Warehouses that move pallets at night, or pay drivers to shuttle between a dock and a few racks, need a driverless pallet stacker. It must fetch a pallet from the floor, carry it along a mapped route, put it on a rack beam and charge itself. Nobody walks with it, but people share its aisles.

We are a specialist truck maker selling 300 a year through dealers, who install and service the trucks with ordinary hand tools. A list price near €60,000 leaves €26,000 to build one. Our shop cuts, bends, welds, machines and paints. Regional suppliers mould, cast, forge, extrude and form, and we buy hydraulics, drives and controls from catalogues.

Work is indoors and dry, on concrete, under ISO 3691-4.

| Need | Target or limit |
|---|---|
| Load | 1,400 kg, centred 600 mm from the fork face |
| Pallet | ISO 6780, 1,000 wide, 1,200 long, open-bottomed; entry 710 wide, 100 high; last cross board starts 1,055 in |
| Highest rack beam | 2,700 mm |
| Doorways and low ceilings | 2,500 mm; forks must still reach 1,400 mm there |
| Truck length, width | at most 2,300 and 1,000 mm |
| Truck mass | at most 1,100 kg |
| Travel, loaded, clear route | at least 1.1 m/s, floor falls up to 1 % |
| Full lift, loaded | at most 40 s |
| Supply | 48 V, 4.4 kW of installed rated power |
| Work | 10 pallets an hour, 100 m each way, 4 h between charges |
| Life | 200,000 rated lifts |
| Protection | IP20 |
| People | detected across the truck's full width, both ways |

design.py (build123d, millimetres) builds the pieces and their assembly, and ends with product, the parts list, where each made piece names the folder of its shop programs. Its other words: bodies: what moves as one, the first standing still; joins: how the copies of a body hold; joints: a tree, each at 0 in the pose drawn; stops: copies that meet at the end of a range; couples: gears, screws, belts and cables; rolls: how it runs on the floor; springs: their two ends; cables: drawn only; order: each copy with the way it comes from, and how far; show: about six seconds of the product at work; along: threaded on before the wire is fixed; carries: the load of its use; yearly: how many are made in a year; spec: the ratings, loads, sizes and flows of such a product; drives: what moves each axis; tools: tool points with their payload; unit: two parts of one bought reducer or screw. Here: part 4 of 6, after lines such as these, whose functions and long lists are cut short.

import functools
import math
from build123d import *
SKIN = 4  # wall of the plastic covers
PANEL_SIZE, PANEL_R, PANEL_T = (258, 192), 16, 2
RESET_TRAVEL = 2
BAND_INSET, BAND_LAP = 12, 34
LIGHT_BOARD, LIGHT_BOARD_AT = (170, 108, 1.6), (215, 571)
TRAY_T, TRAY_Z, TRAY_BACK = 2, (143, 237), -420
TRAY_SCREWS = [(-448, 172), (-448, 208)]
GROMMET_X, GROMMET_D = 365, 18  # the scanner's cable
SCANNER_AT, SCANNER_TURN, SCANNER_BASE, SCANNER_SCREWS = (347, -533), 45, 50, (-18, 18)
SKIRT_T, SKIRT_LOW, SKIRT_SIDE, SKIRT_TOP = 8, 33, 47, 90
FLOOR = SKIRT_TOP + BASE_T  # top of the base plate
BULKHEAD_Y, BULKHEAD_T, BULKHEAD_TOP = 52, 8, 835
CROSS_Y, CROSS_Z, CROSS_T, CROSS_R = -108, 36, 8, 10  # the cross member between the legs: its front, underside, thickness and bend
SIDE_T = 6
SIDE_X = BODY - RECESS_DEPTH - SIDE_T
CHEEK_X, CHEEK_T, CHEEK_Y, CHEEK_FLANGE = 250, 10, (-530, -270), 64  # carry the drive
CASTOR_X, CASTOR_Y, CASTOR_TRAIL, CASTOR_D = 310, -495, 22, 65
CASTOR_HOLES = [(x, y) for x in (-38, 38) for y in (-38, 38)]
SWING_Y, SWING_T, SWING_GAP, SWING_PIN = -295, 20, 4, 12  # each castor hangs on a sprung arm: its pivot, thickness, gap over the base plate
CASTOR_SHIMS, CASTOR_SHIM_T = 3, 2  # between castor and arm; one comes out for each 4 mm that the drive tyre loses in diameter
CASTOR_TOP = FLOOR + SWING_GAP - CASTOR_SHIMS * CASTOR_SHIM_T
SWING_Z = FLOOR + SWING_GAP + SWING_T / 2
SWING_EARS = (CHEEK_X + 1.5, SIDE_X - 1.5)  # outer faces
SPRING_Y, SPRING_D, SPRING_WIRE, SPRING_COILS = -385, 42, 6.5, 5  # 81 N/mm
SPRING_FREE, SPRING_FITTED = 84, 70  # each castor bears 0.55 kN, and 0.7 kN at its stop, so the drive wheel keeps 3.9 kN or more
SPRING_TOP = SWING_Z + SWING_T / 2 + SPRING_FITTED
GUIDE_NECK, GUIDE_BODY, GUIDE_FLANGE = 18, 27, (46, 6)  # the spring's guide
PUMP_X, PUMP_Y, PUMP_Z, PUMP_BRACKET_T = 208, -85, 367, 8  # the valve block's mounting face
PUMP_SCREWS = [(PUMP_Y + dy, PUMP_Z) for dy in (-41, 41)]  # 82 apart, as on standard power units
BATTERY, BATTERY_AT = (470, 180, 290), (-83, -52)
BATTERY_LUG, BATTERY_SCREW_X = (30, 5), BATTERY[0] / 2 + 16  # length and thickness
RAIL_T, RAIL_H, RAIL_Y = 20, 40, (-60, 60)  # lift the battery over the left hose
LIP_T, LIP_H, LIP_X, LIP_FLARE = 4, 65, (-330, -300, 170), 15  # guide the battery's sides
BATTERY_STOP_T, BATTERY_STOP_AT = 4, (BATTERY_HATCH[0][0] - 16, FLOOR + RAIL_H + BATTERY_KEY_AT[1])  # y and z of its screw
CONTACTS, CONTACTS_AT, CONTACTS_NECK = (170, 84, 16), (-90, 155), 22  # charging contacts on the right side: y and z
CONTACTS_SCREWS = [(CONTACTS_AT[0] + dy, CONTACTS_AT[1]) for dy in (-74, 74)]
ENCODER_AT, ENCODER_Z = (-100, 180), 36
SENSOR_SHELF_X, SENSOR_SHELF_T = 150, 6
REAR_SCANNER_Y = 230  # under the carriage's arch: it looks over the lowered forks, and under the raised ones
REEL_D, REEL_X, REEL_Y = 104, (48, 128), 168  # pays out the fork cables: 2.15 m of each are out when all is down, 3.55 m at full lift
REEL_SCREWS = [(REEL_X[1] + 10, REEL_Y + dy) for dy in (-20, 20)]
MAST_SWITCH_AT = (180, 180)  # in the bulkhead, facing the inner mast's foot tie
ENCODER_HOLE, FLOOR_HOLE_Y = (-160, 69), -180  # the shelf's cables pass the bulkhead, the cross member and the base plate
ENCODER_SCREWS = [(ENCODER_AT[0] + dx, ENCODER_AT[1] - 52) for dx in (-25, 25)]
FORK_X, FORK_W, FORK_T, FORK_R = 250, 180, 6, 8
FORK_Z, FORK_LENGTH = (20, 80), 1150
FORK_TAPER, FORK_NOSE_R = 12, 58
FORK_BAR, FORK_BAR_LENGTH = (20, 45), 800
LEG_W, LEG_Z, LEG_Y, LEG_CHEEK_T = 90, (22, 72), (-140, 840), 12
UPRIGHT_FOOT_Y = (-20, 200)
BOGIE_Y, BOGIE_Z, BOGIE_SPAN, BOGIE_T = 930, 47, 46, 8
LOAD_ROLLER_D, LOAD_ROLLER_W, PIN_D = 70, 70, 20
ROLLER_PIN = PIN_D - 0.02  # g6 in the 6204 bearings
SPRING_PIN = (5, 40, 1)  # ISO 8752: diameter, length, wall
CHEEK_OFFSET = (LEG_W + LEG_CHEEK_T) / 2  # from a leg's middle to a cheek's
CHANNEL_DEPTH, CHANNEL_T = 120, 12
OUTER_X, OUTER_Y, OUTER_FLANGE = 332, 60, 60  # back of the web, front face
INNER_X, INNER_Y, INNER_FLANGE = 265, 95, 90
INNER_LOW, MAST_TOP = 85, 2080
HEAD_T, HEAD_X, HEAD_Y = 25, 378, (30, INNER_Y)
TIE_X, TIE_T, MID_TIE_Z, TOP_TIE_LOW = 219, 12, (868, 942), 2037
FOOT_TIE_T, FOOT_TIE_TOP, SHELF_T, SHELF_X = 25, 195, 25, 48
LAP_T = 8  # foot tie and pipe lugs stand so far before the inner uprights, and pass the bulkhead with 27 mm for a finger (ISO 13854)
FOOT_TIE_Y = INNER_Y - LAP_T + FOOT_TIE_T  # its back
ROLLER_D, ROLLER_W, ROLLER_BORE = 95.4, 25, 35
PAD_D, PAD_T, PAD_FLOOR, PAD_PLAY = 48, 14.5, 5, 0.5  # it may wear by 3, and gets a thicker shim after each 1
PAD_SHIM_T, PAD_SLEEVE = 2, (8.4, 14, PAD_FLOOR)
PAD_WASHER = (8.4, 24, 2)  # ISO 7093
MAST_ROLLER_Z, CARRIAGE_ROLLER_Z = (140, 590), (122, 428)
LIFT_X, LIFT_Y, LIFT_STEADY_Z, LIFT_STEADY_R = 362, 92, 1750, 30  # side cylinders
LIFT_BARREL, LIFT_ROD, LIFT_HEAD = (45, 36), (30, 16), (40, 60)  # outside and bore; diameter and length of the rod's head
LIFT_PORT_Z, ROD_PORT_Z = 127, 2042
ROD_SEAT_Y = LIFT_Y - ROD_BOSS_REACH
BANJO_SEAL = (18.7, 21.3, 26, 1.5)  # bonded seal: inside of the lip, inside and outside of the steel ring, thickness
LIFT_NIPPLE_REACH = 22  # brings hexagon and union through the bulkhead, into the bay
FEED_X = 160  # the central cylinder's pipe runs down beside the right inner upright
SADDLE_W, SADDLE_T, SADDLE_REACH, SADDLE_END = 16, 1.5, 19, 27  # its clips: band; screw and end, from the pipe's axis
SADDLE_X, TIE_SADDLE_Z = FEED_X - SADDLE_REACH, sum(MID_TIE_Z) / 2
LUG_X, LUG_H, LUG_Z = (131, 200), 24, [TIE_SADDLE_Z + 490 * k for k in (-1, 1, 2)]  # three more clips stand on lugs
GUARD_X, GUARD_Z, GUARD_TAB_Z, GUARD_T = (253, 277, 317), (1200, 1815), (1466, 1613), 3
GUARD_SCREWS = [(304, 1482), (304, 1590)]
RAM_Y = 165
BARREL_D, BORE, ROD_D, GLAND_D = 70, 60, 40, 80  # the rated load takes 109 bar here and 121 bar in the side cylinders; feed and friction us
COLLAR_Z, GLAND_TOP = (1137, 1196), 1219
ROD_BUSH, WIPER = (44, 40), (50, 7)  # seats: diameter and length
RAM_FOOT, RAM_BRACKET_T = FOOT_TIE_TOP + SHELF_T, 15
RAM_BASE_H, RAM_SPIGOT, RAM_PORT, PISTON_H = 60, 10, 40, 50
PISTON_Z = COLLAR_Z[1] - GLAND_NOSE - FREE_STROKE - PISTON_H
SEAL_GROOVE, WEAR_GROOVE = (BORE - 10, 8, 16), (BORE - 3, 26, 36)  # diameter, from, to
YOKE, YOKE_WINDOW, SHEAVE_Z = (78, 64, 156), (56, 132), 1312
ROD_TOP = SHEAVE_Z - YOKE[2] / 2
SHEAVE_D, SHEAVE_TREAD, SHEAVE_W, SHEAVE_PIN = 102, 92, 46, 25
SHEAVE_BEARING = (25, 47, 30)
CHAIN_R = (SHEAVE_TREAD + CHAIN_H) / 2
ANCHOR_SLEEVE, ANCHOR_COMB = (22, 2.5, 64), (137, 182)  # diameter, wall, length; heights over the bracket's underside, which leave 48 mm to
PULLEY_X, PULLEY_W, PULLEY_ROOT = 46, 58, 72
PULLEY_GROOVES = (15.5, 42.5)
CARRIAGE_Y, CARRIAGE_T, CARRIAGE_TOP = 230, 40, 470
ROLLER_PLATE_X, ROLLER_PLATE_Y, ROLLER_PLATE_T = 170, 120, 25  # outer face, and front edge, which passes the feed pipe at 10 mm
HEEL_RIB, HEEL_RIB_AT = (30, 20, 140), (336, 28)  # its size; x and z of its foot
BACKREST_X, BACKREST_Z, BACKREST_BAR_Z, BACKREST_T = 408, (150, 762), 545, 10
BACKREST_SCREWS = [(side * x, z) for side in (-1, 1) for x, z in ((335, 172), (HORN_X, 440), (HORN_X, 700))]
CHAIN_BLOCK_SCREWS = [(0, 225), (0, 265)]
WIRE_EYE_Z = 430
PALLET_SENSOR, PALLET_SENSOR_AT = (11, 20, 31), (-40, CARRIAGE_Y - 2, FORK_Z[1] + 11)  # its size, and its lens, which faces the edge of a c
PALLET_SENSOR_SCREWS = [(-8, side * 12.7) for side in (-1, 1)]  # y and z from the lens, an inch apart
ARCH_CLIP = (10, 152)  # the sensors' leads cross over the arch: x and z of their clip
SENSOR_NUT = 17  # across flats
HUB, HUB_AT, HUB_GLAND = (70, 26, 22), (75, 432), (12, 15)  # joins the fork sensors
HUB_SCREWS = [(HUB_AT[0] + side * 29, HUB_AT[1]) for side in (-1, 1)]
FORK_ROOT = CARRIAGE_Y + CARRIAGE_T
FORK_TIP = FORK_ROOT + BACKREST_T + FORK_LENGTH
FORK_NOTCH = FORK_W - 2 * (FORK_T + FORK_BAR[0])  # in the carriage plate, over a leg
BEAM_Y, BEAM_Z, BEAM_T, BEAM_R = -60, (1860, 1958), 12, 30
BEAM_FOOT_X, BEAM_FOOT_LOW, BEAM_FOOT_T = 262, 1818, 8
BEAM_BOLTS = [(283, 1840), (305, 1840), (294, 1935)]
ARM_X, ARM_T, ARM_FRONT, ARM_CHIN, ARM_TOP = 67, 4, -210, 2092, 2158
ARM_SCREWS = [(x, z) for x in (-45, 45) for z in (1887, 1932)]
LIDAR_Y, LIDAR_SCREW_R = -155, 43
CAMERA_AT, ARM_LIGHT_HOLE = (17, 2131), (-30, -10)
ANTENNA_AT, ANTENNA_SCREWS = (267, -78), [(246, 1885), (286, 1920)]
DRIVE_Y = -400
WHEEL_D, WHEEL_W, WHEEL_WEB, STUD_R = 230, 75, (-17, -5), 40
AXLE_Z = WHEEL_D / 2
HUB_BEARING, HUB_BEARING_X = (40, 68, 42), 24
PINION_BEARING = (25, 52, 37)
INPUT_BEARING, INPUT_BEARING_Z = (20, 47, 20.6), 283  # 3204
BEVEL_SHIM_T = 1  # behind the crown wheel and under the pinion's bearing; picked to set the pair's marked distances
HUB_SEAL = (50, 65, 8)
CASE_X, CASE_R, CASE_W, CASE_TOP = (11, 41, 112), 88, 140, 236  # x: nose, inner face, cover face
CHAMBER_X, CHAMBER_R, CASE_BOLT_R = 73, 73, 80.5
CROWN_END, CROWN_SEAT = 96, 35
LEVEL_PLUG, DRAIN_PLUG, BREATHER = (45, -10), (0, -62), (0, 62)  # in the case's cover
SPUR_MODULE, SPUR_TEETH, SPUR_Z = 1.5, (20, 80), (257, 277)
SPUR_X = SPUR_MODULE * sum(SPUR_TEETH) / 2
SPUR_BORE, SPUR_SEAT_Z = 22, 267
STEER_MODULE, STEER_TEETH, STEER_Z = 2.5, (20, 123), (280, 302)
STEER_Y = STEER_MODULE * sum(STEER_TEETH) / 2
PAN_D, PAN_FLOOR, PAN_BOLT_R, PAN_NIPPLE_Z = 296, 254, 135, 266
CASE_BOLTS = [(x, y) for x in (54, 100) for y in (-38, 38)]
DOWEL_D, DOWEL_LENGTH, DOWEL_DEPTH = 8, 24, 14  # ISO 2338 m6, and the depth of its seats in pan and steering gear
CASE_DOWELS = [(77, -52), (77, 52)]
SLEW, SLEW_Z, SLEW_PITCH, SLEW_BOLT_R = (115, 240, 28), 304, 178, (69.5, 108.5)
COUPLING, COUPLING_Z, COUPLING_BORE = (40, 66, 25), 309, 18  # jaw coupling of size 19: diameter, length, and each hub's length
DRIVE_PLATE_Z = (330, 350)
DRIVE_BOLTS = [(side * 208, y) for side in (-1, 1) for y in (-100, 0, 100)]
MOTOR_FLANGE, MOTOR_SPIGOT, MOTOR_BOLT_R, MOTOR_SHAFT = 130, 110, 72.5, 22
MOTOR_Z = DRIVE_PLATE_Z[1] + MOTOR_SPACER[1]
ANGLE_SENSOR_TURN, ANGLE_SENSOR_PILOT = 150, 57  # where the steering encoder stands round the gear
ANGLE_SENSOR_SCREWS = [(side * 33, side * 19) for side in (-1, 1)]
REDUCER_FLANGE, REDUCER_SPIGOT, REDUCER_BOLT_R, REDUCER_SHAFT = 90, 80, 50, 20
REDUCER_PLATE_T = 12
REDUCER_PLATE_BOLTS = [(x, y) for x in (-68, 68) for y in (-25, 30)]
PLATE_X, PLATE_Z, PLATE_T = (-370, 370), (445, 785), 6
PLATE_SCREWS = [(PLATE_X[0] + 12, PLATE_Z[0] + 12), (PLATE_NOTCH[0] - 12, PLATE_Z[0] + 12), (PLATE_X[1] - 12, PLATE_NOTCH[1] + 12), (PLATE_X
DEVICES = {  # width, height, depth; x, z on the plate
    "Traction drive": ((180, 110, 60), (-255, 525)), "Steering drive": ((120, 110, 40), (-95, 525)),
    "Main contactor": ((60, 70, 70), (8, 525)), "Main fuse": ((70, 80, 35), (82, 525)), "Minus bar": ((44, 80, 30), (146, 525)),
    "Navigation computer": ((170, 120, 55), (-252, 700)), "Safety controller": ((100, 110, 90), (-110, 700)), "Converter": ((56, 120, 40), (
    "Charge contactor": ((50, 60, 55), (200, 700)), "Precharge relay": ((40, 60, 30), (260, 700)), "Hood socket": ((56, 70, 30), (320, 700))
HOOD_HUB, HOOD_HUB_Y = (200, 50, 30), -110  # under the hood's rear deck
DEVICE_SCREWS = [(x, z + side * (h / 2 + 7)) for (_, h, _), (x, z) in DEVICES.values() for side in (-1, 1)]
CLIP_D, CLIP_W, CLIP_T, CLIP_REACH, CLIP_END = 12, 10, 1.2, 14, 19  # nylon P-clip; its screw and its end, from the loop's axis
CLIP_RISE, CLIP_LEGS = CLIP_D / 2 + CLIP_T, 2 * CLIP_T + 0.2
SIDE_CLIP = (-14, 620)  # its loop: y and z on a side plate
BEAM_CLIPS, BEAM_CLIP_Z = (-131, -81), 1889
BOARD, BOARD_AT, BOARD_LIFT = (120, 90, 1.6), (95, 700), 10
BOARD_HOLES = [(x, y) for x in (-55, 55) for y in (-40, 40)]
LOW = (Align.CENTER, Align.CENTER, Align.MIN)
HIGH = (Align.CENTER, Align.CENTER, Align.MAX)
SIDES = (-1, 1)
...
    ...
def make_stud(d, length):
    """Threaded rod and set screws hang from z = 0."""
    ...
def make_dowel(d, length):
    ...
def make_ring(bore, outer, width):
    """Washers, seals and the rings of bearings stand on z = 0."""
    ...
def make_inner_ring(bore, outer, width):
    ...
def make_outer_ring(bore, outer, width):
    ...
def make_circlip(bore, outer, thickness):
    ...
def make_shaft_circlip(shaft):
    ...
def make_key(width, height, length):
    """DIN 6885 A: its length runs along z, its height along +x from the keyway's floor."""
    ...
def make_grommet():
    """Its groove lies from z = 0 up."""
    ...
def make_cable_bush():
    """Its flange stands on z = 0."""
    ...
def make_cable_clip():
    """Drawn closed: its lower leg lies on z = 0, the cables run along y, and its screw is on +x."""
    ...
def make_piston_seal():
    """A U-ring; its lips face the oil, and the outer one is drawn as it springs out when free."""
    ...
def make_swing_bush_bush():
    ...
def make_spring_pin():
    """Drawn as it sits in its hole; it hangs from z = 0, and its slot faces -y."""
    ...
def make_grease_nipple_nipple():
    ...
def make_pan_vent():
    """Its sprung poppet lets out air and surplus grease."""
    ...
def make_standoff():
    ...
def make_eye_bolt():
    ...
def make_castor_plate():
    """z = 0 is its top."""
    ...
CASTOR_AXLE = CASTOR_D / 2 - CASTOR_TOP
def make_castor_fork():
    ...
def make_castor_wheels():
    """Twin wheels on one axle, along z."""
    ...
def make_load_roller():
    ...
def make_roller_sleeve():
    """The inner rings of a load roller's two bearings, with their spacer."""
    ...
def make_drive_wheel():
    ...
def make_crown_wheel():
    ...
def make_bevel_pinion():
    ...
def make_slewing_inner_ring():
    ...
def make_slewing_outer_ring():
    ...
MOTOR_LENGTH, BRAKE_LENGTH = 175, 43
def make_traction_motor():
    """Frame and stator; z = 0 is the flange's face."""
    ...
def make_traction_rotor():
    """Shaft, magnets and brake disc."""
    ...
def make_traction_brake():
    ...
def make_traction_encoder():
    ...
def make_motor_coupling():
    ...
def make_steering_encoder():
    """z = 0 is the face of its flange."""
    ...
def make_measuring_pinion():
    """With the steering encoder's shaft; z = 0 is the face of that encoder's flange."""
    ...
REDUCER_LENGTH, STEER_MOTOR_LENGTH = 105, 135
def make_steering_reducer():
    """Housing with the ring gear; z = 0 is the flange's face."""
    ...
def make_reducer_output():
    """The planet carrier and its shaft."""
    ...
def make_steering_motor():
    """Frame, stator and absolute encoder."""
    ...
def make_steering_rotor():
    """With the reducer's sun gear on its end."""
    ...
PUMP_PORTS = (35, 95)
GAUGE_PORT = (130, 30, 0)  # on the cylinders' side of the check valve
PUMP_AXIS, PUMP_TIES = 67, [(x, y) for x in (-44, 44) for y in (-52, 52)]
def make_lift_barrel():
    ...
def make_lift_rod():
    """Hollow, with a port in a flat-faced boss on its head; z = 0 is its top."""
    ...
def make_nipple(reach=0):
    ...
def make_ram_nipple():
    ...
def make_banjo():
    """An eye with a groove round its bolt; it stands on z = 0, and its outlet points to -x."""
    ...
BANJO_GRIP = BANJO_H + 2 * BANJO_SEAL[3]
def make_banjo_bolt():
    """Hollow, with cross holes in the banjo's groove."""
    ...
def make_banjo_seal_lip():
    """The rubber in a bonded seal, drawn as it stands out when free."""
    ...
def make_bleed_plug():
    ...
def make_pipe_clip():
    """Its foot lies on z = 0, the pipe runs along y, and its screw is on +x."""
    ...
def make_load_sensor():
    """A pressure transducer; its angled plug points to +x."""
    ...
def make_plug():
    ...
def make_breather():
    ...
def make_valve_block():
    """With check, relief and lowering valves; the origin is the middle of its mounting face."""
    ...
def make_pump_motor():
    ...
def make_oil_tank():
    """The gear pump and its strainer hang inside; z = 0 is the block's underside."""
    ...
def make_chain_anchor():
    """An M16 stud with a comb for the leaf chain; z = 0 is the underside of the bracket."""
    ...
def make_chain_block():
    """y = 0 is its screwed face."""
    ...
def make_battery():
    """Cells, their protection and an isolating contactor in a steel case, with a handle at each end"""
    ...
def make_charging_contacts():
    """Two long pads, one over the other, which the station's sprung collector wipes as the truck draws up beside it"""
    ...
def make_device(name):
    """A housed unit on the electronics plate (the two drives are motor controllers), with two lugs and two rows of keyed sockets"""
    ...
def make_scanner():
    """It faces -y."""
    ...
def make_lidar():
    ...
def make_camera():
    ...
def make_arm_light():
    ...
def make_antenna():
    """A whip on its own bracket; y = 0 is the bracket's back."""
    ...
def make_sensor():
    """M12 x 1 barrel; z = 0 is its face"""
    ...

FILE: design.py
def make_pallet_sensor():
    """The origin is its lens, which faces +y"""
    with BuildPart() as sensor:
        Box(*PALLET_SENSOR, align=(Align.CENTER, Align.MAX, Align.CENTER))
        fillet(sensor.edges().filter_by(Axis.X), 1)
        with Locations(Plane.YZ), Locations(*PALLET_SENSOR_SCREWS):
            Hole(CLEARANCE[3] / 2)
    return sensor.part


def make_sensor_nut():
    with BuildPart() as nut:
        extrude(hexagon(SENSOR_NUT), 4)
        Hole(12 / 2)
    return nut.part


def make_sensor_hub():
    with BuildPart() as hub:
        Box(*HUB, align=LOW)
        fillet(hub.edges().filter_by(Axis.Z), 3)
        with Locations(*[(x - HUB_AT[0], 0, HUB[2]) for x, _ in HUB_SCREWS]):
            CounterBoreHole(CLEARANCE[4] / 2, 4, 5)
        with Locations(*[facing((PULLEY_X + z - HUB_AT[0], HUB[1] / 2, HUB[2] / 2), (0, 1, 0)) for z in PULLEY_GROOVES]):  # glands, which take the reel's pull
            Cylinder(HUB_GLAND[0] / 2, HUB_GLAND[1], align=LOW)
    return hub.part


def make_hood_hub():
    with BuildPart() as hub:
        Box(*HOOD_HUB, align=HIGH)
        fillet(hub.edges().filter_by(Axis.Z), 4)
    return hub.part


CABLE_R = PULLEY_ROOT / 2 + 3  # where a fork cable lies in its vee
REEL_TOP = ENCODER_Z + REEL_D + 14


def make_cable_reel():
    """Two spring drums with slip rings in one housing; z = 0 is its foot"""
    left, right = REEL_X
    with BuildPart() as reel:
        with BuildSketch(Plane.YZ.offset(left)), Locations((REEL_Y, REEL_D / 2 + 2)):
            Circle(REEL_D / 2)
        extrude(amount=right - left)
        with Locations((left, REEL_Y)):
            Box(right - left + 19, 64, 4, align=(Align.MIN, Align.CENTER, Align.MIN))
        with Locations(*[(PULLEY_X + z, RAM_Y - CABLE_R, REEL_TOP - ENCODER_Z) for z in PULLEY_GROOVES]):  # nozzles
            Cylinder(7, 50, align=HIGH)
        with Locations(*REEL_SCREWS):
            Hole(CLEARANCE[6] / 2)
    return reel.part

def make_height_encoder():
    with BuildPart() as encoder:
        Box(76, 80, 80, align=LOW)
        fillet(encoder.edges().filter_by(Axis.X).group_by(Axis.Z)[-1], 8)
        with Locations((0, -40)):
            Box(76, 44, 4, align=LOW)
        with Locations((0, 32, 70)):  # the wire's nozzle
            Cylinder(5, 24, align=LOW)
        with Locations(*[(x - ENCODER_AT[0], y - ENCODER_AT[1]) for x, y in ENCODER_SCREWS]):
            Hole(CLEARANCE[6] / 2)
    return encoder.part


def panel_unit(head):
    """A unit for a 22.5 hole (IEC 60947-5-1): its head's section above the panel, then thread and terminals."""
    with BuildPart() as unit:
        revolve(half_section([(0, -40), (20, -40), (20, -18), (22, -18), (22, 0), *head]), Axis.Z)
    return unit.part


def make_lamp():
    return panel_unit([(30, 0), (30, 4), (26, 4), (26, 11, 5), (0, 11)])


def make_reset_body():
    return panel_unit([(30, 0), (30, 4), (18.2, 4), (18.2, -8), (0, -8)])


def make_reset_cap():
    with BuildPart() as cap:
        revolve(half_section([(0, RESET_TRAVEL - 8), (18, RESET_TRAVEL - 8), (18, 4 + RESET_TRAVEL), (26, 4 + RESET_TRAVEL), (26, 12, 5), (0, 12)]), Axis.Z)
    return cap.part


def make_sounder():
    return panel_unit([(50, 0), (50, 7, 3), (0, 7)])


def make_socket():
    return panel_unit([(44, 0), (44, 5), (38, 10), (0, 10)])


def make_main_switch():
    return panel_unit([(52, 0), (52, 6), (30, 8), (30, 16), (42, 16), (42, 28, 5), (0, 28)])


def make_key_switch():
    with BuildPart() as switch:
        add(panel_unit([(30, 0), (30, 6, 2), (18, 6), (18, 9), (0, 9)]))
        with Locations((0, 0, 9)):
            Box(2.5, 20, 18, align=LOW)
    return switch.part


def make_stop_body():
    return panel_unit([(29.5, 0), (29.5, 11, 1), (18.2, 11), (18.2, 0), (0, 0)])


def make_stop_head():
    with BuildPart() as head:
        revolve(half_section([(0, 5), (18, 5), (18, 20), (32, 20), (40, 30), (40, 39, 5), (0, 39)]), Axis.Z)
    return head.part


def make_panel_nut():
    with BuildPart() as nut:
        extrude(hexagon(27), -6)
        Hole(22 / 2)
    return nut.part


# ================================================================ Places
UP, DOWN, LEFT, RIGHT, AHEAD, ASTERN = (0, 0, 1), (0, 0, -1), (-1, 0, 0), (1, 0, 0), (0, -1, 0), (0, 1, 0)
ALONG_X = Plane.YZ.location  # z points to the right, x astern
DRIVE = Pos(0, DRIVE_Y)
AXLE = Pos(0, DRIVE_Y, AXLE_Z) * ALONG_X
SPUR = Pos(SPUR_X, DRIVE_Y)
ROTOR = DRIVE * Rot(0, 0, 180 / SPUR_TEETH[0])  # turned into mesh
STEER = Pos(0, DRIVE_Y + STEER_Y)
STEER_PINION = STEER * Rot(0, 0, 90 / STEER_TEETH[0])
ANGLE_SENSOR = DRIVE * Pos(*ANGLE_SENSOR_AT, DRIVE_PLATE_Z[1])
MEASURING_PINION = ANGLE_SENSOR * Rot(0, 0, ANGLE_SENSOR_TURN * sum(STEER_TEETH) / STEER_TEETH[0] + 180 / STEER_TEETH[0])  # turned into mesh
SHEAVE = Pos(0, RAM_Y, SHEAVE_Z) * ALONG_X
PUMP = Pos(PUMP_X, PUMP_Y, PUMP_Z)
PLATE = front(BULKHEAD_Y - PLATE_T)
MAST_ROLLERS = [((side * INNER_X, OUTER_Y + CHANNEL_DEPTH / 2, z), (side, 0, 0), MAST_STUB) for side in SIDES for z in MAST_ROLLER_Z]
CARRIAGE_ROLLERS = [((side * ROLLER_PLATE_X, INNER_Y + CHANNEL_DEPTH / 2, z), (side, 0, 0), CARRIAGE_STUB) for side in SIDES for z in CARRIAGE_ROLLER_Z]
GUIDES = [facing(at, way) * Pos(0, 0, reach) for at, way, reach in MAST_ROLLERS + CARRIAGE_ROLLERS]
LOAD_ROLLERS = [(side * FORK_X, BOGIE_Y + end * BOGIE_SPAN, LOAD_ROLLER_D / 2) for side in SIDES for end in SIDES]
CASTORS = [Pos(side * CASTOR_X, CASTOR_Y, CASTOR_TOP) for side in SIDES]
SPRINGS = [Pos(side * CASTOR_X, SPRING_Y) for side in SIDES]
LIGHTS = [on_skin(side * LIGHT_BOARD_AT[0], LIGHT_BOARD_AT[1], BAND_INSET + SKIN) for side in SIDES]
PANEL_FACE = PANEL.offset(PANEL_T)
STOPS = [plane.offset(3).location for plane in STOP_PLANES]
SCANNERS = [Pos(side * SCANNER_AT[0], SCANNER_AT[1], TRAY_Z[0] + TRAY_T) * Rot(0, 0, side * SCANNER_TURN) for side in SIDES]
REAR_SCANNER = Pos(0, REAR_SCANNER_Y, ENCODER_Z) * Rot(0, 0, 180)
CONTACTS_SEAT = Plane.YZ.offset(SIDE_X + SIDE_T)
CHAIN_Y = RAM_Y - CHAIN_R
TIP_SENSORS = [(side * FORK_X, (sum(FORK_Z) - FORK_T) / 2) for side in SIDES]
TIP_NUT_Y = FORK_TIP - FORK_NOSE_R + math.sqrt((FORK_NOSE_R - FORK_T) ** 2 - SENSOR_NUT ** 2 / 3)  # its corners bear inside the nose
CLIPS = [  # z stands off the face, x points to the screw; the last one rides on the carriage
    *[Plane((side * SIDE_X, *SIDE_CLIP), UP, (-side, 0, 0)) for side in SIDES],
    *[Plane((side * LIFT_X, LIFT_Y - LIFT_STEADY_R, LIFT_STEADY_Z), (-side, 0, 0), AHEAD) for side in SIDES],
    *[Plane((x, BEAM_Y + BEAM_T, BEAM_CLIP_Z), DOWN, ASTERN) for x in BEAM_CLIPS],
    Plane((ARCH_CLIP[0], CARRIAGE_Y, ARCH_CLIP[1]), UP, AHEAD)]
SADDLES = [Plane((FEED_X, INNER_Y, z), LEFT, ASTERN).location for z in sorted([TIE_SADDLE_Z, *LUG_Z])]
ROD_PORTS = spots(front(ROD_SEAT_Y), [(side * LIFT_X, ROD_PORT_Z) for side in SIDES])
BANJO_SEALS = [ROD_PORTS[1] * Pos(0, 0, z) for z in (0, BANJO_GRIP - BANJO_SEAL[3])]
LOAD_SENSOR = PUMP * Plane(GAUGE_PORT, UP, RIGHT).location


def turned_over(side, z):
    """The place at height z of a piece that serves the left side upside down."""
    return Pos(0, 0, z) * Rot(0, 180 * (side < 0), 0)


def turned_round(side, y):
    """The place at y of a piece that serves the left side end for end."""
    return Pos(0, y) * Rot(0, 0, 180 * (side < 0))


def from_below(points, z):
    return [facing((x, y, z), DOWN) for x, y in points]


def from_sides(x, points):
    """Places on both sides, x from the middle, for (y, z) points."""
    return [facing((side * x, y, z), (side, 0, 0)) for side in SIDES for y, z in points]


def mirrored(points):
    return [(side * x, z) for side in SIDES for x, z in points]


def copies(piece, places):
    return [place * piece for place in places]


if __name__ == "__main__":
    assembly = Compound(children=[
        # chassis
        Pos(0, 0, SKIRT_TOP) * make_base_plate(),  # Base plate-1
        Pos() * make_skirt(),  # Skirt-1
        front(OUTER_Y).location * make_bulkhead(),  # Bulkhead-1
        Pos(-SIDE_X - SIDE_T / 2, 0) * make_side_plate(),  # Side plate-1
        Pos(SIDE_X + SIDE_T / 2, 0) * make_contacts_side_plate(),  # Contacts side plate-1
        *copies(make_drive_cheek(), [turned_round(side, DRIVE_Y) for side in SIDES]),  # Drive cheek
        Pos(PUMP_X, 0) * make_pump_bracket(),  # Pump bracket-1
        *copies(make_battery_rail(), [Pos(*BATTERY_AT) * Pos(0, y, FLOOR) for y in RAIL_Y]),  # Battery rail
        *copies(make_battery_lip(), [Pos(0, BATTERY_AT[1] + side * (BATTERY[1] / 2 + 1), FLOOR + LIP_H / 2) * Rot(180 * (side < 0), 0, 0) for side in SIDES]),  # Battery lip
        Pos(0, 0, ENCODER_Z) * make_encoder_shelf(),  # Encoder shelf-1
        *copies(make_leg_bar(), [Pos(side * FORK_X, LEG_Y[1], LEG_Z[0]) for side in SIDES]),  # Leg bar
        *copies(make_leg_cheek(), [Pos(side * FORK_X + k * CHEEK_OFFSET, 0) for side in SIDES for k in SIDES]),  # Leg cheek
        *copies(make_upright_foot(), [Pos(side * (UPRIGHT_FOOT_X + OUTER_X) / 2, sum(UPRIGHT_FOOT_Y) / 2, LEG_Z[0]) for side in SIDES]),  # Upright foot
        Pos() * make_cross_member(),  # Cross member-1
        Pos() * make_left_outer_upright(),  # Left outer upright-1
        Pos() * make_right_outer_upright(),  # Right outer upright-1
        *copies(make_cylinder_foot(), [turned_over(side, FLOOR - 7.5) * Pos(LIFT_X, LIFT_Y) for side in SIDES]),  # Cylinder foot
        *copies(make_cylinder_steady(), [turned_over(side, LIFT_STEADY_Z) * Pos(LIFT_X, LIFT_Y) for side in SIDES]),  # Cylinder steady
        # load rollers and castors
        *copies(make_bogie_plate(), [Pos(side * FORK_X + k * (LEG_W - 2 - BOGIE_T) / 2, BOGIE_Y, BOGIE_Z) for side in SIDES for k in SIDES]),  # Bogie plate
        *copies(make_roller_pin(), [Pos(at) * ALONG_X for at in LOAD_ROLLERS]),  # Roller pin
        *copies(make_roller_sleeve(), [Pos(at) * ALONG_X for at in LOAD_ROLLERS]),  # Roller sleeve
        *copies(make_load_roller(), [Pos(at) * ALONG_X for at in LOAD_ROLLERS]),  # Load roller
        *copies(make_stud(4, 8), [facing((side * FORK_X + k * (LEG_W - 2 - BOGIE_T) / 2, BOGIE_Y + end * (BOGIE_SPAN + ROLLER_PIN / 2 + 8), LOAD_ROLLER_D / 2), (0, end, 0)) for side in SIDES for k in SIDES for end in SIDES]),  # Roller set screw
        *copies(make_bogie_pin(), [turned_round(side, BOGIE_Y) * Pos(FORK_X, 0, BOGIE_Z) * ALONG_X for side in SIDES]),  # Bogie pin
        *copies(make_spring_pin(), [Pos(side * (FORK_X + CHEEK_OFFSET), BOGIE_Y, BOGIE_Z + SPRING_PIN[1] / 2) for side in SIDES]),  # Bogie spring pin
        *copies(make_castor_arm(), [turned_over(side, SWING_Z) for side in SIDES]),  # Castor arm
        *copies(make_swing_bush_bush(), [facing((side * x, SWING_Y, SWING_Z), (side * k, 0, 0)) for side in SIDES for k, x in zip(SIDES, SWING_EARS)]),  # Swing bush
        *copies(make_swing_pin(), [Pos(side * sum(SWING_SPAN) / 2, SWING_Y, SWING_Z) * ALONG_X for side in SIDES]),  # Swing pin
        *copies(make_shaft_circlip(SWING_PIN), [facing((side * (x + k * 0.35), SWING_Y, SWING_Z), (side * k, 0, 0)) for side in SIDES for k, x in zip(SIDES, SWING_SPAN)]),  # Swing circlip
        *copies(make_castor_spring(), [place * Pos(0, 0, SPRING_TOP - SPRING_FITTED) for place in SPRINGS]),  # Castor spring
        *copies(make_spring_guide(), [place * Pos(0, 0, FLOOR) for place in SPRINGS]),  # Spring guide
        *copies(make_socket_screw(10, 110), [place * Pos(0, 0, SPRING_TOP + GUIDE_FLANGE[1]) for place in SPRINGS]),  # Spring screw
        *copies(make_castor_shim(), [place * Pos(0, 0, k * CASTOR_SHIM_T) for place in CASTORS for k in reversed(range(CASTOR_SHIMS))]),  # Castor shim
        *copies(make_castor_plate(), CASTORS),  # Castor plate
        *copies(make_castor_fork(), CASTORS),  # Castor fork
        *copies(make_castor_wheels(), [place * Pos(0, CASTOR_TRAIL, CASTOR_AXLE) * ALONG_X for place in CASTORS]),  # Castor wheels
        *copies(make_bolt(10, 30), [place * spot for place in CASTORS for spot in from_below(CASTOR_HOLES, -8)]),  # Castor bolt
        # drive unit: wheel and bevel stage
        Pos(0, DRIVE_Y, AXLE_Z) * make_bevel_case(),  # Bevel case-1
        AXLE * Pos(0, 0, HUB_BEARING_X) * make_outer_ring(*HUB_BEARING),  # Hub bearing outer ring-1
        AXLE * Pos(0, 0, HUB_BEARING_X) * make_inner_ring(*HUB_BEARING),  # Hub bearing inner ring-1
        AXLE * Pos(0, 0, HUB_BEARING_X + HUB_BEARING[2]) * make_circlip(60, 71, 2.5),  # Hub circlip-1
        AXLE * Pos(0, 0, CASE_X[0]) * make_ring(HUB_SEAL[0], HUB_SEAL[1] + 0.2, HUB_SEAL[2]),  # Hub seal-1
        AXLE * make_wheel_shaft(),  # Wheel shaft-1
        AXLE * Pos(0, 0, HUB_BEARING_X + HUB_BEARING[2]) * make_ring(CROWN_SEAT + 0.1, 45, BEVEL_SHIM_T),  # Crown shim-1
        *copies(make_key(10, 8, 25), [AXLE * Rot(0, 0, turn) * Pos(CROWN_SEAT / 2 - 5, 0, CROWN_END - 15) for turn in (0, 180)]),  # Crown key
        AXLE * make_crown_wheel(),  # Crown wheel-1
        AXLE * Pos(0, 0, CROWN_END) * make_ring(13.5, 44, 4),  # Crown washer-1
        AXLE * Pos(0, 0, CROWN_END + 4) * make_bolt(12, 25),  # Crown bolt-1
        AXLE * Pos(0, 0, CASE_X[2]) * make_case_gasket(),  # Case gasket-1
        AXLE * Pos(0, 0, CASE_X[2] + 1) * make_case_cover(),  # Case cover-1
        *copies(make_socket_screw(6, 16), [AXLE * Pos(x, y, CASE_X[2] + 7) for x, y in circle_of(CASE_BOLT_R, 6)]),  # Case screw
        *copies(make_plug(), [AXLE * Pos(*spot, CASE_X[2] + 7) for spot in (LEVEL_PLUG, DRAIN_PLUG)]),  # Oil plug
        AXLE * Pos(*BREATHER, CASE_X[2] + 7) * make_breather(),  # Breather-1
        *copies(make_stud(12, 40), [AXLE * Pos(x, y, WHEEL_WEB[1] + 13) for x, y in circle_of(STUD_R, 5)]),  # Wheel stud
        AXLE * make_drive_wheel(),  # Drive wheel-1
        *copies(make_nut(12, 10.8), [AXLE * spot for spot in from_below(circle_of(STUD_R, 5), WHEEL_WEB[0])]),  # Wheel nut
        SPUR * make_bevel_pinion(),  # Bevel pinion-1
        SPUR * Pos(0, 0, CASE_TOP - PINION_BEARING[2] - BEVEL_SHIM_T) * make_ring(PINION_BEARING[0] + 0.1, 32, BEVEL_SHIM_T),  # Pinion shim-1
        SPUR * Pos(0, 0, CASE_TOP - PINION_BEARING[2]) * make_outer_ring(*PINION_BEARING),  # Pinion bearing outer ring-1
        SPUR * Pos(0, 0, CASE_TOP - PINION_BEARING[2]) * make_inner_ring(*PINION_BEARING),  # Pinion bearing inner ring-1
        # drive unit: spur stage and slewing ring
        *copies(make_dowel(DOWEL_D, DOWEL_LENGTH), [DRIVE * Pos(x, y, CASE_TOP - 11) for x, y in CASE_DOWELS]),  # Case dowel
        DRIVE * Pos(0, 0, STEER_Z[0]) * make_gear_pan(),  # Gear pan-1
        DRIVE * PAN_NIPPLE * make_grease_nipple_nipple(),  # Grease nipple-1
        DRIVE * PAN_VENT * make_pan_vent(),  # Pan vent-1
        *copies(make_socket_screw(10, 25), [DRIVE * Pos(x, y, PAN_FLOOR - 10) for x, y in CASE_BOLTS]),  # Pan screw
        SPUR * Pos(SPUR_BORE / 2 - 3.5, 0, CASE_TOP + 15) * make_key(6, 6, 25),  # Spur key-1
        SPUR * make_spur_wheel(),  # Spur wheel-1
        SPUR * Pos(0, 0, SPUR_SEAT_Z) * make_ring(9, 28, 3),  # Spur washer-1
        SPUR * Pos(0, 0, SPUR_SEAT_Z + 3) * make_bolt(8, 16),  # Spur bolt-1
        *copies(make_dowel(DOWEL_D, DOWEL_LENGTH), [DRIVE * Pos(x, y, STEER_Z[0] - DOWEL_DEPTH + 1) for x, y in PAN_DOWELS]),  # Pan dowel
        DRIVE * make_steering_gear(),  # Steering gear-1
        DRIVE * Pos(0, 0, SLEW_Z) * make_slewing_inner_ring(),  # Slewing inner ring-1
        DRIVE * Pos(0, 0, SLEW_Z) * make_slewing_outer_ring(),  # Slewing outer ring-1
        *copies(make_socket_screw(8, 35), [DRIVE * spot for spot in from_below(circle_of(SLEW_BOLT_R[0], 8), STEER_Z[0] + 9)]),  # Inner ring screw
        *copies(make_bolt(10, 40), [DRIVE * Pos(x, y, STEER_Z[1]) for x, y in circle_of(PAN_BOLT_R, 6, 30)]),  # Pan bolt
        ROTOR * make_input_pinion(),  # Input pinion-1
        DRIVE * Pos(0, 0, INPUT_BEARING_Z) * make_outer_ring(*INPUT_BEARING),  # Input bearing outer ring-1
        DRIVE * Pos(0, 0, INPUT_BEARING_Z) * make_inner_ring(*INPUT_BEARING),  # Input bearing inner ring-1
        DRIVE * Pos(0, 0, INPUT_CLIP_Z + 0.1) * make_shaft_circlip(INPUT_BEARING[0]),  # Input circlip-1
        DRIVE * Pos(0, 0, INPUT_CLIP_Z) * make_circlip(41, 49.5, 1.75),  # Gear circlip-1
        ROTOR * Pos(COUPLING_BORE / 2 - 3.5, 0, INPUT_KEY_Z) * make_key(6, 6, 20),  # Input key-1
        ROTOR * Pos(0, 0, COUPLING_Z) * make_motor_coupling(),  # Motor coupling-1
        ROTOR * facing((-COUPLING_BORE / 2 - 9.99, 0, INPUT_KEY_Z), LEFT) * make_stud(6, 10),  # Pinion set screw-1
        # drive unit: plate and motors
        DRIVE * Pos(0, 0, DRIVE_PLATE_Z[0]) * make_drive_plate(),  # Drive plate-1
        *copies(make_socket_screw(8, 35), [DRIVE * Pos(x, y, DRIVE_PLATE_Z[1]) for x, y in circle_of(SLEW_BOLT_R[1], 8, 22.5)]),  # Outer ring screw
        *copies(make_bolt(10, 30), [DRIVE * Pos(x, y, DRIVE_PLATE_Z[1]) for x, y in DRIVE_BOLTS]),  # Drive bolt
        DRIVE * Pos(0, 0, DRIVE_PLATE_Z[1]) * make_motor_spacer(),  # Motor spacer-1
        DRIVE * Pos(0, 0, MOTOR_Z) * make_traction_motor(),  # Traction motor-1
        ROTOR * Pos(0, 0, MOTOR_Z) * make_traction_rotor(),  # Traction rotor-1
        ROTOR * Pos(MOTOR_SHAFT / 2 - 3.5, 0, MOTOR_Z - 23) * make_key(6, 6, 22),  # Motor key-1
        DRIVE * Pos(0, 0, MOTOR_Z + MOTOR_LENGTH) * make_traction_brake(),  # Traction brake-1
        DRIVE * Pos(0, 0, MOTOR_Z + MOTOR_LENGTH + BRAKE_LENGTH) * make_traction_encoder(),  # Traction encoder-1
        *copies(make_socket_screw(8, 65), [DRIVE * Pos(x, y, MOTOR_Z + 12) for x, y in circle_of(MOTOR_BOLT_R, 4, 45)]),  # Motor screw
        ANGLE_SENSOR * make_steering_encoder(),  # Steering encoder-1
        MEASURING_PINION * make_measuring_pinion(),  # Measuring pinion-1
        *copies(make_socket_screw(5, 16), [ANGLE_SENSOR * Pos(x, y, 4) for x, y in ANGLE_SENSOR_SCREWS]),  # Steering encoder screw
        STEER * Pos(0, 0, DRIVE_PLATE_Z[0]) * make_reducer_plate(),  # Reducer plate-1
        STEER * Pos(0, 0, DRIVE_PLATE_Z[0]) * make_steering_reducer(),  # Steering reducer-1
        STEER_PINION * Pos(0, 0, DRIVE_PLATE_Z[0]) * make_reducer_output(),  # Reducer output-1
        STEER * Pos(0, 0, DRIVE_PLATE_Z[0] + REDUCER_LENGTH) * make_steering_motor(),  # Steering motor-1
        STEER * Pos(0, 0, DRIVE_PLATE_Z[0] + REDUCER_LENGTH) * make_steering_rotor(),  # Steering rotor-1
        *copies(make_socket_screw(6, 20), [STEER * spot for spot in from_below(circle_of(REDUCER_BOLT_R, 4, 45), DRIVE_PLATE_Z[0] - REDUCER_PLATE_T)]),  # Reducer screw
        *copies(make_socket_screw(8, 25), [STEER * spot for spot in from_below(REDUCER_PLATE_BOLTS, DRIVE_PLATE_Z[0] - REDUCER_PLATE_T)]),  # Reducer plate screw
        STEER_PINION * Pos(REDUCER_SHAFT / 2 - 3.5, 0, STEER_Z[0] + 16.5) * make_key(6, 6, 28),  # Steering key-1
        STEER_PINION * make_steering_pinion(),  # Steering pinion-1
        STEER * facing((0, 0, STEER_Z[0] - 1), DOWN) * make_ring(6.6, 22, 2),  # Steering washer-1
        STEER * facing((0, 0, STEER_Z[0] - 3), DOWN) * make_socket_screw(6, 16),  # Steering screw-1
        # inner mast
        Pos() * make_left_inner_upright(),  # Left inner upright-1
        Pos() * make_right_inner_upright(),  # Right inner upright-1
        Pos(0, INNER_Y, TOP_TIE_LOW) * make_top_tie(),  # Top tie-1
        Pos(0, INNER_Y, MID_TIE_Z[0]) * make_middle_tie(),  # Middle tie-1
        Pos(0, FOOT_TIE_Y, INNER_LOW) * make_foot_tie(),  # Foot tie-1
        Pos(0, 0, MAST_TOP) * make_head_plate(),  # Head plate-1
        Pos(0, RAM_Y, RAM_FOOT) * make_ram_shelf(),  # Ram shelf-1
        *copies(make_shelf_gusset(), [Pos(side * (SHELF_X - 16), 0) for side in SIDES]),  # Shelf gusset
        Pos(0, RAM_Y, MID_TIE_Z[0]) * make_ram_bracket(),  # Ram bracket-1
        *copies(make_pipe_lug(), spots(front(INNER_Y), [(0, z) for z in LUG_Z])),  # Pipe lug
        *copies(make_mast_stub(), [facing(at, way) for at, way, _ in MAST_ROLLERS]),  # Mast stub
        *copies(make_inner_ring(ROLLER_BORE, ROLLER_D, ROLLER_W), GUIDES),  # Guide inner ring
        *copies(make_outer_ring(ROLLER_BORE, ROLLER_D, ROLLER_W), GUIDES),  # Guide roller
        *copies(make_pad_shim(), [place * Pos(0, 0, ROLLER_W) for place in GUIDES]),  # Pad shim
        *copies(make_thrust_pad(), [place * Pos(0, 0, ROLLER_W + PAD_SHIM_T) for place in GUIDES]),  # Thrust pad
        *copies(make_ring(*PAD_SLEEVE), [place * Pos(0, 0, ROLLER_W + PAD_SHIM_T) for place in GUIDES]),  # Pad sleeve
        *copies(make_ring(*PAD_WASHER), [place * Pos(0, 0, ROLLER_W + PAD_SHIM_T + PAD_FLOOR) for place in GUIDES]),  # Pad washer
        *copies(make_button_screw(8, 20), [place * Pos(0, 0, ROLLER_W + PAD_SHIM_T + PAD_FLOOR + PAD_WASHER[2]) for place in GUIDES]),  # Pad screw
        # side cylinders and power unit
        *copies(make_lift_barrel(), [Pos(side * LIFT_X, LIFT_Y, FLOOR) for side in SIDES]),  # Lift barrel
        *copies(make_lift_rod(), [Pos(side * LIFT_X, LIFT_Y, MAST_TOP) for side in SIDES]),  # Lift rod
        *copies(make_socket_screw(10, 30), from_below(mirrored([(LIFT_X, LIFT_Y)]), FLOOR - 15)),  # Lift foot screw
        *copies(make_countersunk_screw(10, 40), [Pos(side * LIFT_X, LIFT_Y, MAST_TOP + HEAD_T) for side in SIDES]),  # Lift head screw
        *copies(make_nipple(LIFT_NIPPLE_REACH), spots(front(LIFT_Y - LIFT_BARREL[0] / 2), mirrored([(LIFT_X, LIFT_PORT_Z)]))),  # Lift nipple
        ROD_PORTS[0] * make_bleed_plug(),  # Bleed plug-1
        ROD_PORTS[1] * Pos(0, 0, BANJO_SEAL[3]) * make_banjo(),  # Banjo-1
        ROD_PORTS[1] * Pos(0, 0, BANJO_GRIP) * make_banjo_bolt(),  # Banjo bolt-1
        *copies(make_ring(*BANJO_SEAL[1:]), BANJO_SEALS),  # Banjo seal ring
        *copies(make_banjo_seal_lip(), BANJO_SEALS),  # Banjo seal lip
        Pos() * make_feed_pipe(),  # Feed pipe-1
        *copies(make_pipe_clip(), SADDLES),  # Pipe clip
        *copies(make_button_screw(6, 8), [place * Pos(SADDLE_REACH, 0, SADDLE_T) for place in SADDLES]),  # Pipe clip screw
        PUMP * make_valve_block(),  # Valve block-1

        PUMP * Pos(PUMP_AXIS, 0, 19) * make_pump_motor(),  # Pump motor-1
        PUMP * Pos(PUMP_AXIS, 0, -19) * make_oil_tank(),  # Oil tank-1
        *copies(make_socket_screw(6, 55), [PUMP * Pos(PUMP_AXIS + x, y, 26) for x, y in PUMP_TIES]),  # Pump tie screw
        *copies(make_nipple(), [PUMP * spot for spot in spots(front(-60), [(x, 0) for x in PUMP_PORTS])]),  # Pump nipple
        LOAD_SENSOR * make_load_sensor(),  # Load sensor-1
        *copies(make_bolt(10, 20), [facing((PUMP_X - PUMP_BRACKET_T, y, z), LEFT) for y, z in PUMP_SCREWS]),  # Pump bolt
        # central cylinder and sheave head
        Pos(0, RAM_Y, RAM_FOOT) * make_ram_base(),  # Ram base-1
        Pos(0, RAM_Y, RAM_FOOT + RAM_BASE_H) * make_ram_barrel(),  # Ram barrel-1
        Pos(0, RAM_Y, COLLAR_Z[1]) * make_gland_collar(),  # Gland collar-1
        Pos(0, RAM_Y, COLLAR_Z[1]) * make_gland(),  # Gland-1
        Pos(0, RAM_Y, GLAND_TOP - WIPER[1] - ROD_BUSH[1]) * make_ring(ROD_D + 0.06, ROD_BUSH[0] + 0.04, ROD_BUSH[1]),  # Rod bush-1
        Pos(0, RAM_Y, GLAND_TOP - WIPER[1]) * make_ring(ROD_D, WIPER[0] + 0.1, WIPER[1]),  # Wiper-1
        Pos(0, RAM_Y, PISTON_Z) * make_piston(),  # Piston-1
        Pos(0, RAM_Y, PISTON_Z + SEAL_GROOVE[1] + 0.5) * make_piston_seal(),  # Piston seal-1
        Pos(0, RAM_Y, PISTON_Z + WEAR_GROOVE[1] + 0.15) * make_circlip(WEAR_GROOVE[0], BORE - 0.06, 9.7),  # Wear ring-1
        Pos(0, RAM_Y, PISTON_Z + PISTON_H) * make_ram_rod(),  # Ram rod-1
        facing((0, RAM_Y, RAM_FOOT - SHELF_T), DOWN) * make_bolt(12, 40),  # Ram bolt-1
        facing((BARREL_D / 2, RAM_Y, RAM_FOOT + RAM_PORT), RIGHT) * make_ram_nipple(),  # Ram nipple-1
        Pos(0, RAM_Y, ROD_TOP + 11.5) * make_stud(12, 30),  # Yoke stud-1
        Pos(0, RAM_Y, SHEAVE_Z) * make_yoke(),  # Yoke-1
        SHEAVE * make_sheave_pin(),  # Sheave pin-1
        facing((-YOKE[0] / 2 - 0.25, RAM_Y, SHEAVE_Z), LEFT) * make_shaft_circlip(SHEAVE_PIN),  # Pin circlip-1
        spots(front(RAM_Y - SHEAVE_PIN / 2 - 16), [((YOKE[0] + YOKE_WINDOW[0]) / 4, SHEAVE_Z)])[0] * make_stud(6, 16),  # Pin set screw-1
        *copies(make_sheave_spacer(), [facing((side * SHEAVE_BEARING[2] / 2, RAM_Y, SHEAVE_Z), (side, 0, 0)) for side in SIDES]),  # Sheave spacer
        SHEAVE * Pos(0, 0, -SHEAVE_BEARING[2] / 2) * make_inner_ring(*SHEAVE_BEARING),  # Sheave bearing inner ring-1
        SHEAVE * Pos(0, 0, -SHEAVE_BEARING[2] / 2) * make_outer_ring(*SHEAVE_BEARING),  # Sheave bearing outer ring-1
        SHEAVE * make_chain_sheave(),  # Chain sheave-1
        SHEAVE * Pos(0, 0, SHEAVE_BEARING[2] / 2) * make_circlip(41, 49.5, 1.75),  # Sheave circlip-1
        SHEAVE * Pos(0, 0, PULLEY_X) * make_cable_pulley(),  # Cable pulley-1
        SHEAVE * Pos(0, 0, PULLEY_X + PULLEY_W + 0.5) * make_shaft_circlip(PIN_D),  # Pulley circlip-1
        Pos(0, CHAIN_Y, MID_TIE_Z[0]) * make_chain_anchor(),  # Chain anchor-1
        Pos(0, CHAIN_Y, MID_TIE_Z[0] + RAM_BRACKET_T) * make_anchor_sleeve(),  # Anchor sleeve-1
        Pos(0, CHAIN_Y, MID_TIE_Z[0] + RAM_BRACKET_T + ANCHOR_SLEEVE[2]) * make_nut(16, 8),  # Anchor lock nut-1
        Pos(0, CHAIN_Y, MID_TIE_Z[0] - 14.8) * make_nut(16, 14.8),  # Anchor nut-1
        # carriage and forks
        front(FORK_ROOT).location * make_carriage_plate(),  # Carriage plate-1
        *copies(make_roller_plate(), [Pos(side * (ROLLER_PLATE_X - ROLLER_PLATE_T / 2), 0) for side in SIDES]),  # Roller plate
        *copies(make_heel_rib(), [Pos(side * HEEL_RIB_AT[0], CARRIAGE_Y, HEEL_RIB_AT[1]) for side in SIDES]),  # Heel rib
        *copies(make_carriage_stub(), [facing(at, way) for at, way, _ in CARRIAGE_ROLLERS]),  # Carriage stub
        *copies(make_fork(), [Pos(side * FORK_X, 0) for side in SIDES]),  # Fork
        *copies(make_fork_bar(), [Pos(side * FORK_X + k * (FORK_NOTCH + FORK_BAR[0]) / 2, FORK_ROOT, FORK_Z[0]) * Plane.YZ.location for side in SIDES for k in SIDES]),  # Fork bar
        *copies(make_fork_tip(), [Pos(side * FORK_X, FORK_NOSE_Y, FORK_Z[1]) for side in SIDES]),  # Fork tip
        *copies(make_fork_nose(), [Pos(side * FORK_X, FORK_NOSE_Y, FORK_Z[0]) for side in SIDES]),  # Fork nose
        front(FORK_ROOT + BACKREST_T).location * make_backrest(),  # Backrest-1
        *copies(make_countersunk_screw(10, 25), [facing((x, FORK_ROOT + BACKREST_T, z), ASTERN) for x, z in BACKREST_SCREWS]),  # Backrest screw
        Pos(0, CARRIAGE_Y) * make_chain_block(),  # Chain block-1
        *copies(make_bolt(12, 55), [facing((x, FORK_ROOT, z), ASTERN) for x, z in CHAIN_BLOCK_SCREWS]),  # Chain block bolt
        spots(front(CARRIAGE_Y), [(ENCODER_AT[0], WIRE_EYE_Z)])[0] * make_eye_bolt(),  # Wire eye-1
        *copies(make_sensor(), [facing((x, FORK_TIP - 0.5, z), ASTERN) for x, z in TIP_SENSORS]),  # Tip sensor
        Pos(PALLET_SENSOR_AT) * Pos(-PALLET_SENSOR[0] / 2, 0) * make_sensor_tab(),  # Sensor tab-1
        Pos(PALLET_SENSOR_AT) * make_pallet_sensor(),  # Pallet sensor-1
        *copies(make_socket_screw(3, 16), [Pos(PALLET_SENSOR_AT) * spot for spot in spots(Plane.YZ.offset(PALLET_SENSOR[0] / 2), PALLET_SENSOR_SCREWS)]),  # Pallet sensor screw
        facing((MAST_SWITCH_AT[0], INNER_Y - LAP_T - 3, MAST_SWITCH_AT[1]), ASTERN) * make_sensor(),  # Mast switch-1
        *copies(make_sensor_nut(), [*spots(front(TIP_NUT_Y), TIP_SENSORS), *spots(front(BULKHEAD_Y), [MAST_SWITCH_AT])]),  # Sensor nut
        front(CARRIAGE_Y).location * Pos(HUB_AT) * make_sensor_hub(),  # Sensor hub-1
        *copies(make_socket_screw(4, 25), spots(front(CARRIAGE_Y - HUB[2] + 5), HUB_SCREWS)),  # Hub screw
        # crossbeam and arm
        Pos() * make_crossbeam(),  # Crossbeam-1
        *copies(make_beam_foot(), [turned_round(side, OUTER_Y - BEAM_FOOT_T / 2) * Plane.XZ.location for side in SIDES]),  # Beam foot
        *copies(make_bolt(8, 16), spots(front(OUTER_Y - BEAM_FOOT_T), mirrored(BEAM_BOLTS))),  # Beam bolt
        *copies(make_guard_plate(), [turned_round(side, OUTER_Y - GUARD_T / 2) * Plane.XZ.location for side in SIDES]),  # Guard plate
        *copies(make_button_screw(8, 12), spots(front(OUTER_Y - GUARD_T), mirrored(GUARD_SCREWS))),  # Guard screw
        Pos() * make_arm_web(),  # Arm web-1
        *copies(make_arm_side(), [Pos(side * (ARM_X - ARM_T / 2), 0) for side in SIDES]),  # Arm side
        Pos() * make_arm_cap(),  # Arm cap-1
        Pos() * make_arm_back(),  # Arm back-1
        *copies(make_button_screw(8, 16), spots(front(BEAM_Y - ARM_T), ARM_SCREWS)),  # Arm screw
        *copies(make_button_screw(4, 6), [place * Pos(0, 0, 0.05) for place in ARM_BLANK_PLACES]),  # Arm blank screw
        Pos(0, LIDAR_Y, ARM_TOP) * make_lidar(),  # Lidar-1
        *copies(make_button_screw(4, 8), [Pos(x, LIDAR_Y + y, ARM_TOP + 4) for x, y in circle_of(LIDAR_SCREW_R, 4, 45)]),  # Lidar screw
        spots(front(ARM_FRONT), [CAMERA_AT])[0] * make_camera(),  # Camera-1
        ARM_THROAT.location * Pos(0, ARM_LIGHT_HOLE[1]) * make_arm_light(),  # Arm light-1
        Pos(0, BEAM_Y) * make_antenna(),  # Antenna-1
        *copies(make_button_screw(5, 12), spots(front(BEAM_Y - 3), ANTENNA_SCREWS)),  # Antenna screw
        # electrics
        Pos(*BATTERY_AT, FLOOR + RAIL_H) * make_battery(),  # Battery-1
        *copies(make_socket_screw(8, 16), [Pos(*BATTERY_AT) * Pos(-BATTERY_SCREW_X, y, FLOOR + RAIL_H + BATTERY_LUG[1]) for y in RAIL_Y]),  # Battery screw
        Pos(-SIDE_X - SIDE_T - BATTERY_STOP_T / 2, *BATTERY_STOP_AT) * make_battery_stop(),  # Battery stop-1
        facing((-SIDE_X - SIDE_T - BATTERY_STOP_T, *BATTERY_STOP_AT), LEFT) * make_button_screw(6, 10),  # Battery stop screw-1
        CONTACTS_SEAT.location * Pos(CONTACTS_AT) * make_charging_contacts(),  # Charging contacts-1
        *copies(make_socket_screw(6, 16), spots(CONTACTS_SEAT.offset(CONTACTS[2] - 7), CONTACTS_SCREWS)),  # Contacts screw
        Pos(*ENCODER_AT, ENCODER_Z) * make_height_encoder(),  # Height encoder-1
        Pos(0, 0, ENCODER_Z) * make_cable_reel(),  # Cable reel-1
        *copies(make_socket_screw(6, 10), [Pos(x, y, ENCODER_Z + 4) for x, y in (*ENCODER_SCREWS, *REEL_SCREWS)]),  # Encoder screw
        *copies(make_cable_bush(), [facing((ENCODER_HOLE[0], OUTER_Y, ENCODER_HOLE[1]), ASTERN), Pos(ENCODER_HOLE[0], FLOOR_HOLE_Y, FLOOR), *spots(front(CROSS_Y), [ENCODER_HOLE])]),  # Cable bush
        *copies(make_cable_clip(), [plane.location for plane in CLIPS]),  # Cable clip
        *copies(make_button_screw(4, 8), [plane.location * Pos(CLIP_REACH, 0, CLIP_LEGS) for plane in CLIPS]),  # Clip screw
        front(BULKHEAD_Y).location * make_electronics_plate(),  # Electronics plate-1
        *copies(make_socket_screw(6, 12), spots(PLATE, PLATE_SCREWS)),  # Plate screw
        PLATE.location * Pos(DEVICES["Traction drive"][1]) * make_device("Traction drive"),  # Traction drive-1
        PLATE.location * Pos(DEVICES["Steering drive"][1]) * make_device("Steering drive"),  # Steering drive-1
        PLATE.location * Pos(DEVICES["Main contactor"][1]) * make_device("Main contactor"),  # Main contactor-1
        PLATE.location * Pos(DEVICES["Main fuse"][1]) * make_device("Main fuse"),  # Main fuse-1
        PLATE.location * Pos(DEVICES["Navigation computer"][1]) * make_device("Navigation computer"),  # Navigation computer-1
        PLATE.location * Pos(DEVICES["Safety controller"][1]) * make_device("Safety controller"),  # Safety controller-1
        PLATE.location * Pos(DEVICES["Converter"][1]) * make_device("Converter"),  # Converter-1
        PLATE.location * Pos(DEVICES["Minus bar"][1]) * make_device("Minus bar"),  # Minus bar-1
        PLATE.location * Pos(DEVICES["Charge contactor"][1]) * make_device("Charge contactor"),  # Charge contactor-1
        PLATE.location * Pos(DEVICES["Precharge relay"][1]) * make_device("Precharge relay"),  # Precharge relay-1
        PLATE.location * Pos(DEVICES["Hood socket"][1]) * make_device("Hood socket"),  # Hood socket-1
        *copies(make_socket_screw(4, 8), spots(PLATE.offset(3), DEVICE_SCREWS)),  # Device screw
        *copies(make_standoff(), [PLATE.location * Pos(BOARD_AT) * Pos(hole) for hole in BOARD_HOLES]),  # Standoff
        PLATE.location * Pos(*BOARD_AT, BOARD_LIFT) * make_output_board(),  # Output board-1
        *copies(make_socket_screw(3, 6), [PLATE.location * Pos(*BOARD_AT, BOARD_LIFT + BOARD[2]) * Pos(hole) for hole in BOARD_HOLES]),  # Board screw
        *copies(make_pocket_wall(), [turned_over(side, sum(TRAY_Z) / 2) for side in SIDES]),  # Pocket wall
        *copies(make_grommet(), spots(front(TRAY_BACK + TRAY_T), mirrored([(GROMMET_X, sum(TRAY_Z) / 2)]))),  # Grommet
        *copies(make_pocket_plate(), [turned_over(side, z) for side in SIDES for z in (TRAY_Z[0] + TRAY_T / 2, TRAY_Z[1] - TRAY_T / 2)]),  # Pocket plate
        *copies(make_button_screw(6, 10), from_sides(CHEEK_X + TRAY_T, TRAY_SCREWS)),  # Tray screw
        *copies(make_scanner(), [*SCANNERS, REAR_SCANNER]),  # Scanner
        *copies(make_button_screw(4, 8), [place * spot for place in SCANNERS for spot in from_below([(x, 0) for x in SCANNER_SCREWS], -TRAY_T)]),  # Scanner screw
        *copies(make_button_screw(4, 12), [REAR_SCANNER * spot for spot in from_below([(x, 0) for x in SCANNER_SCREWS], -SENSOR_SHELF_T)]),  # Rear scanner screw
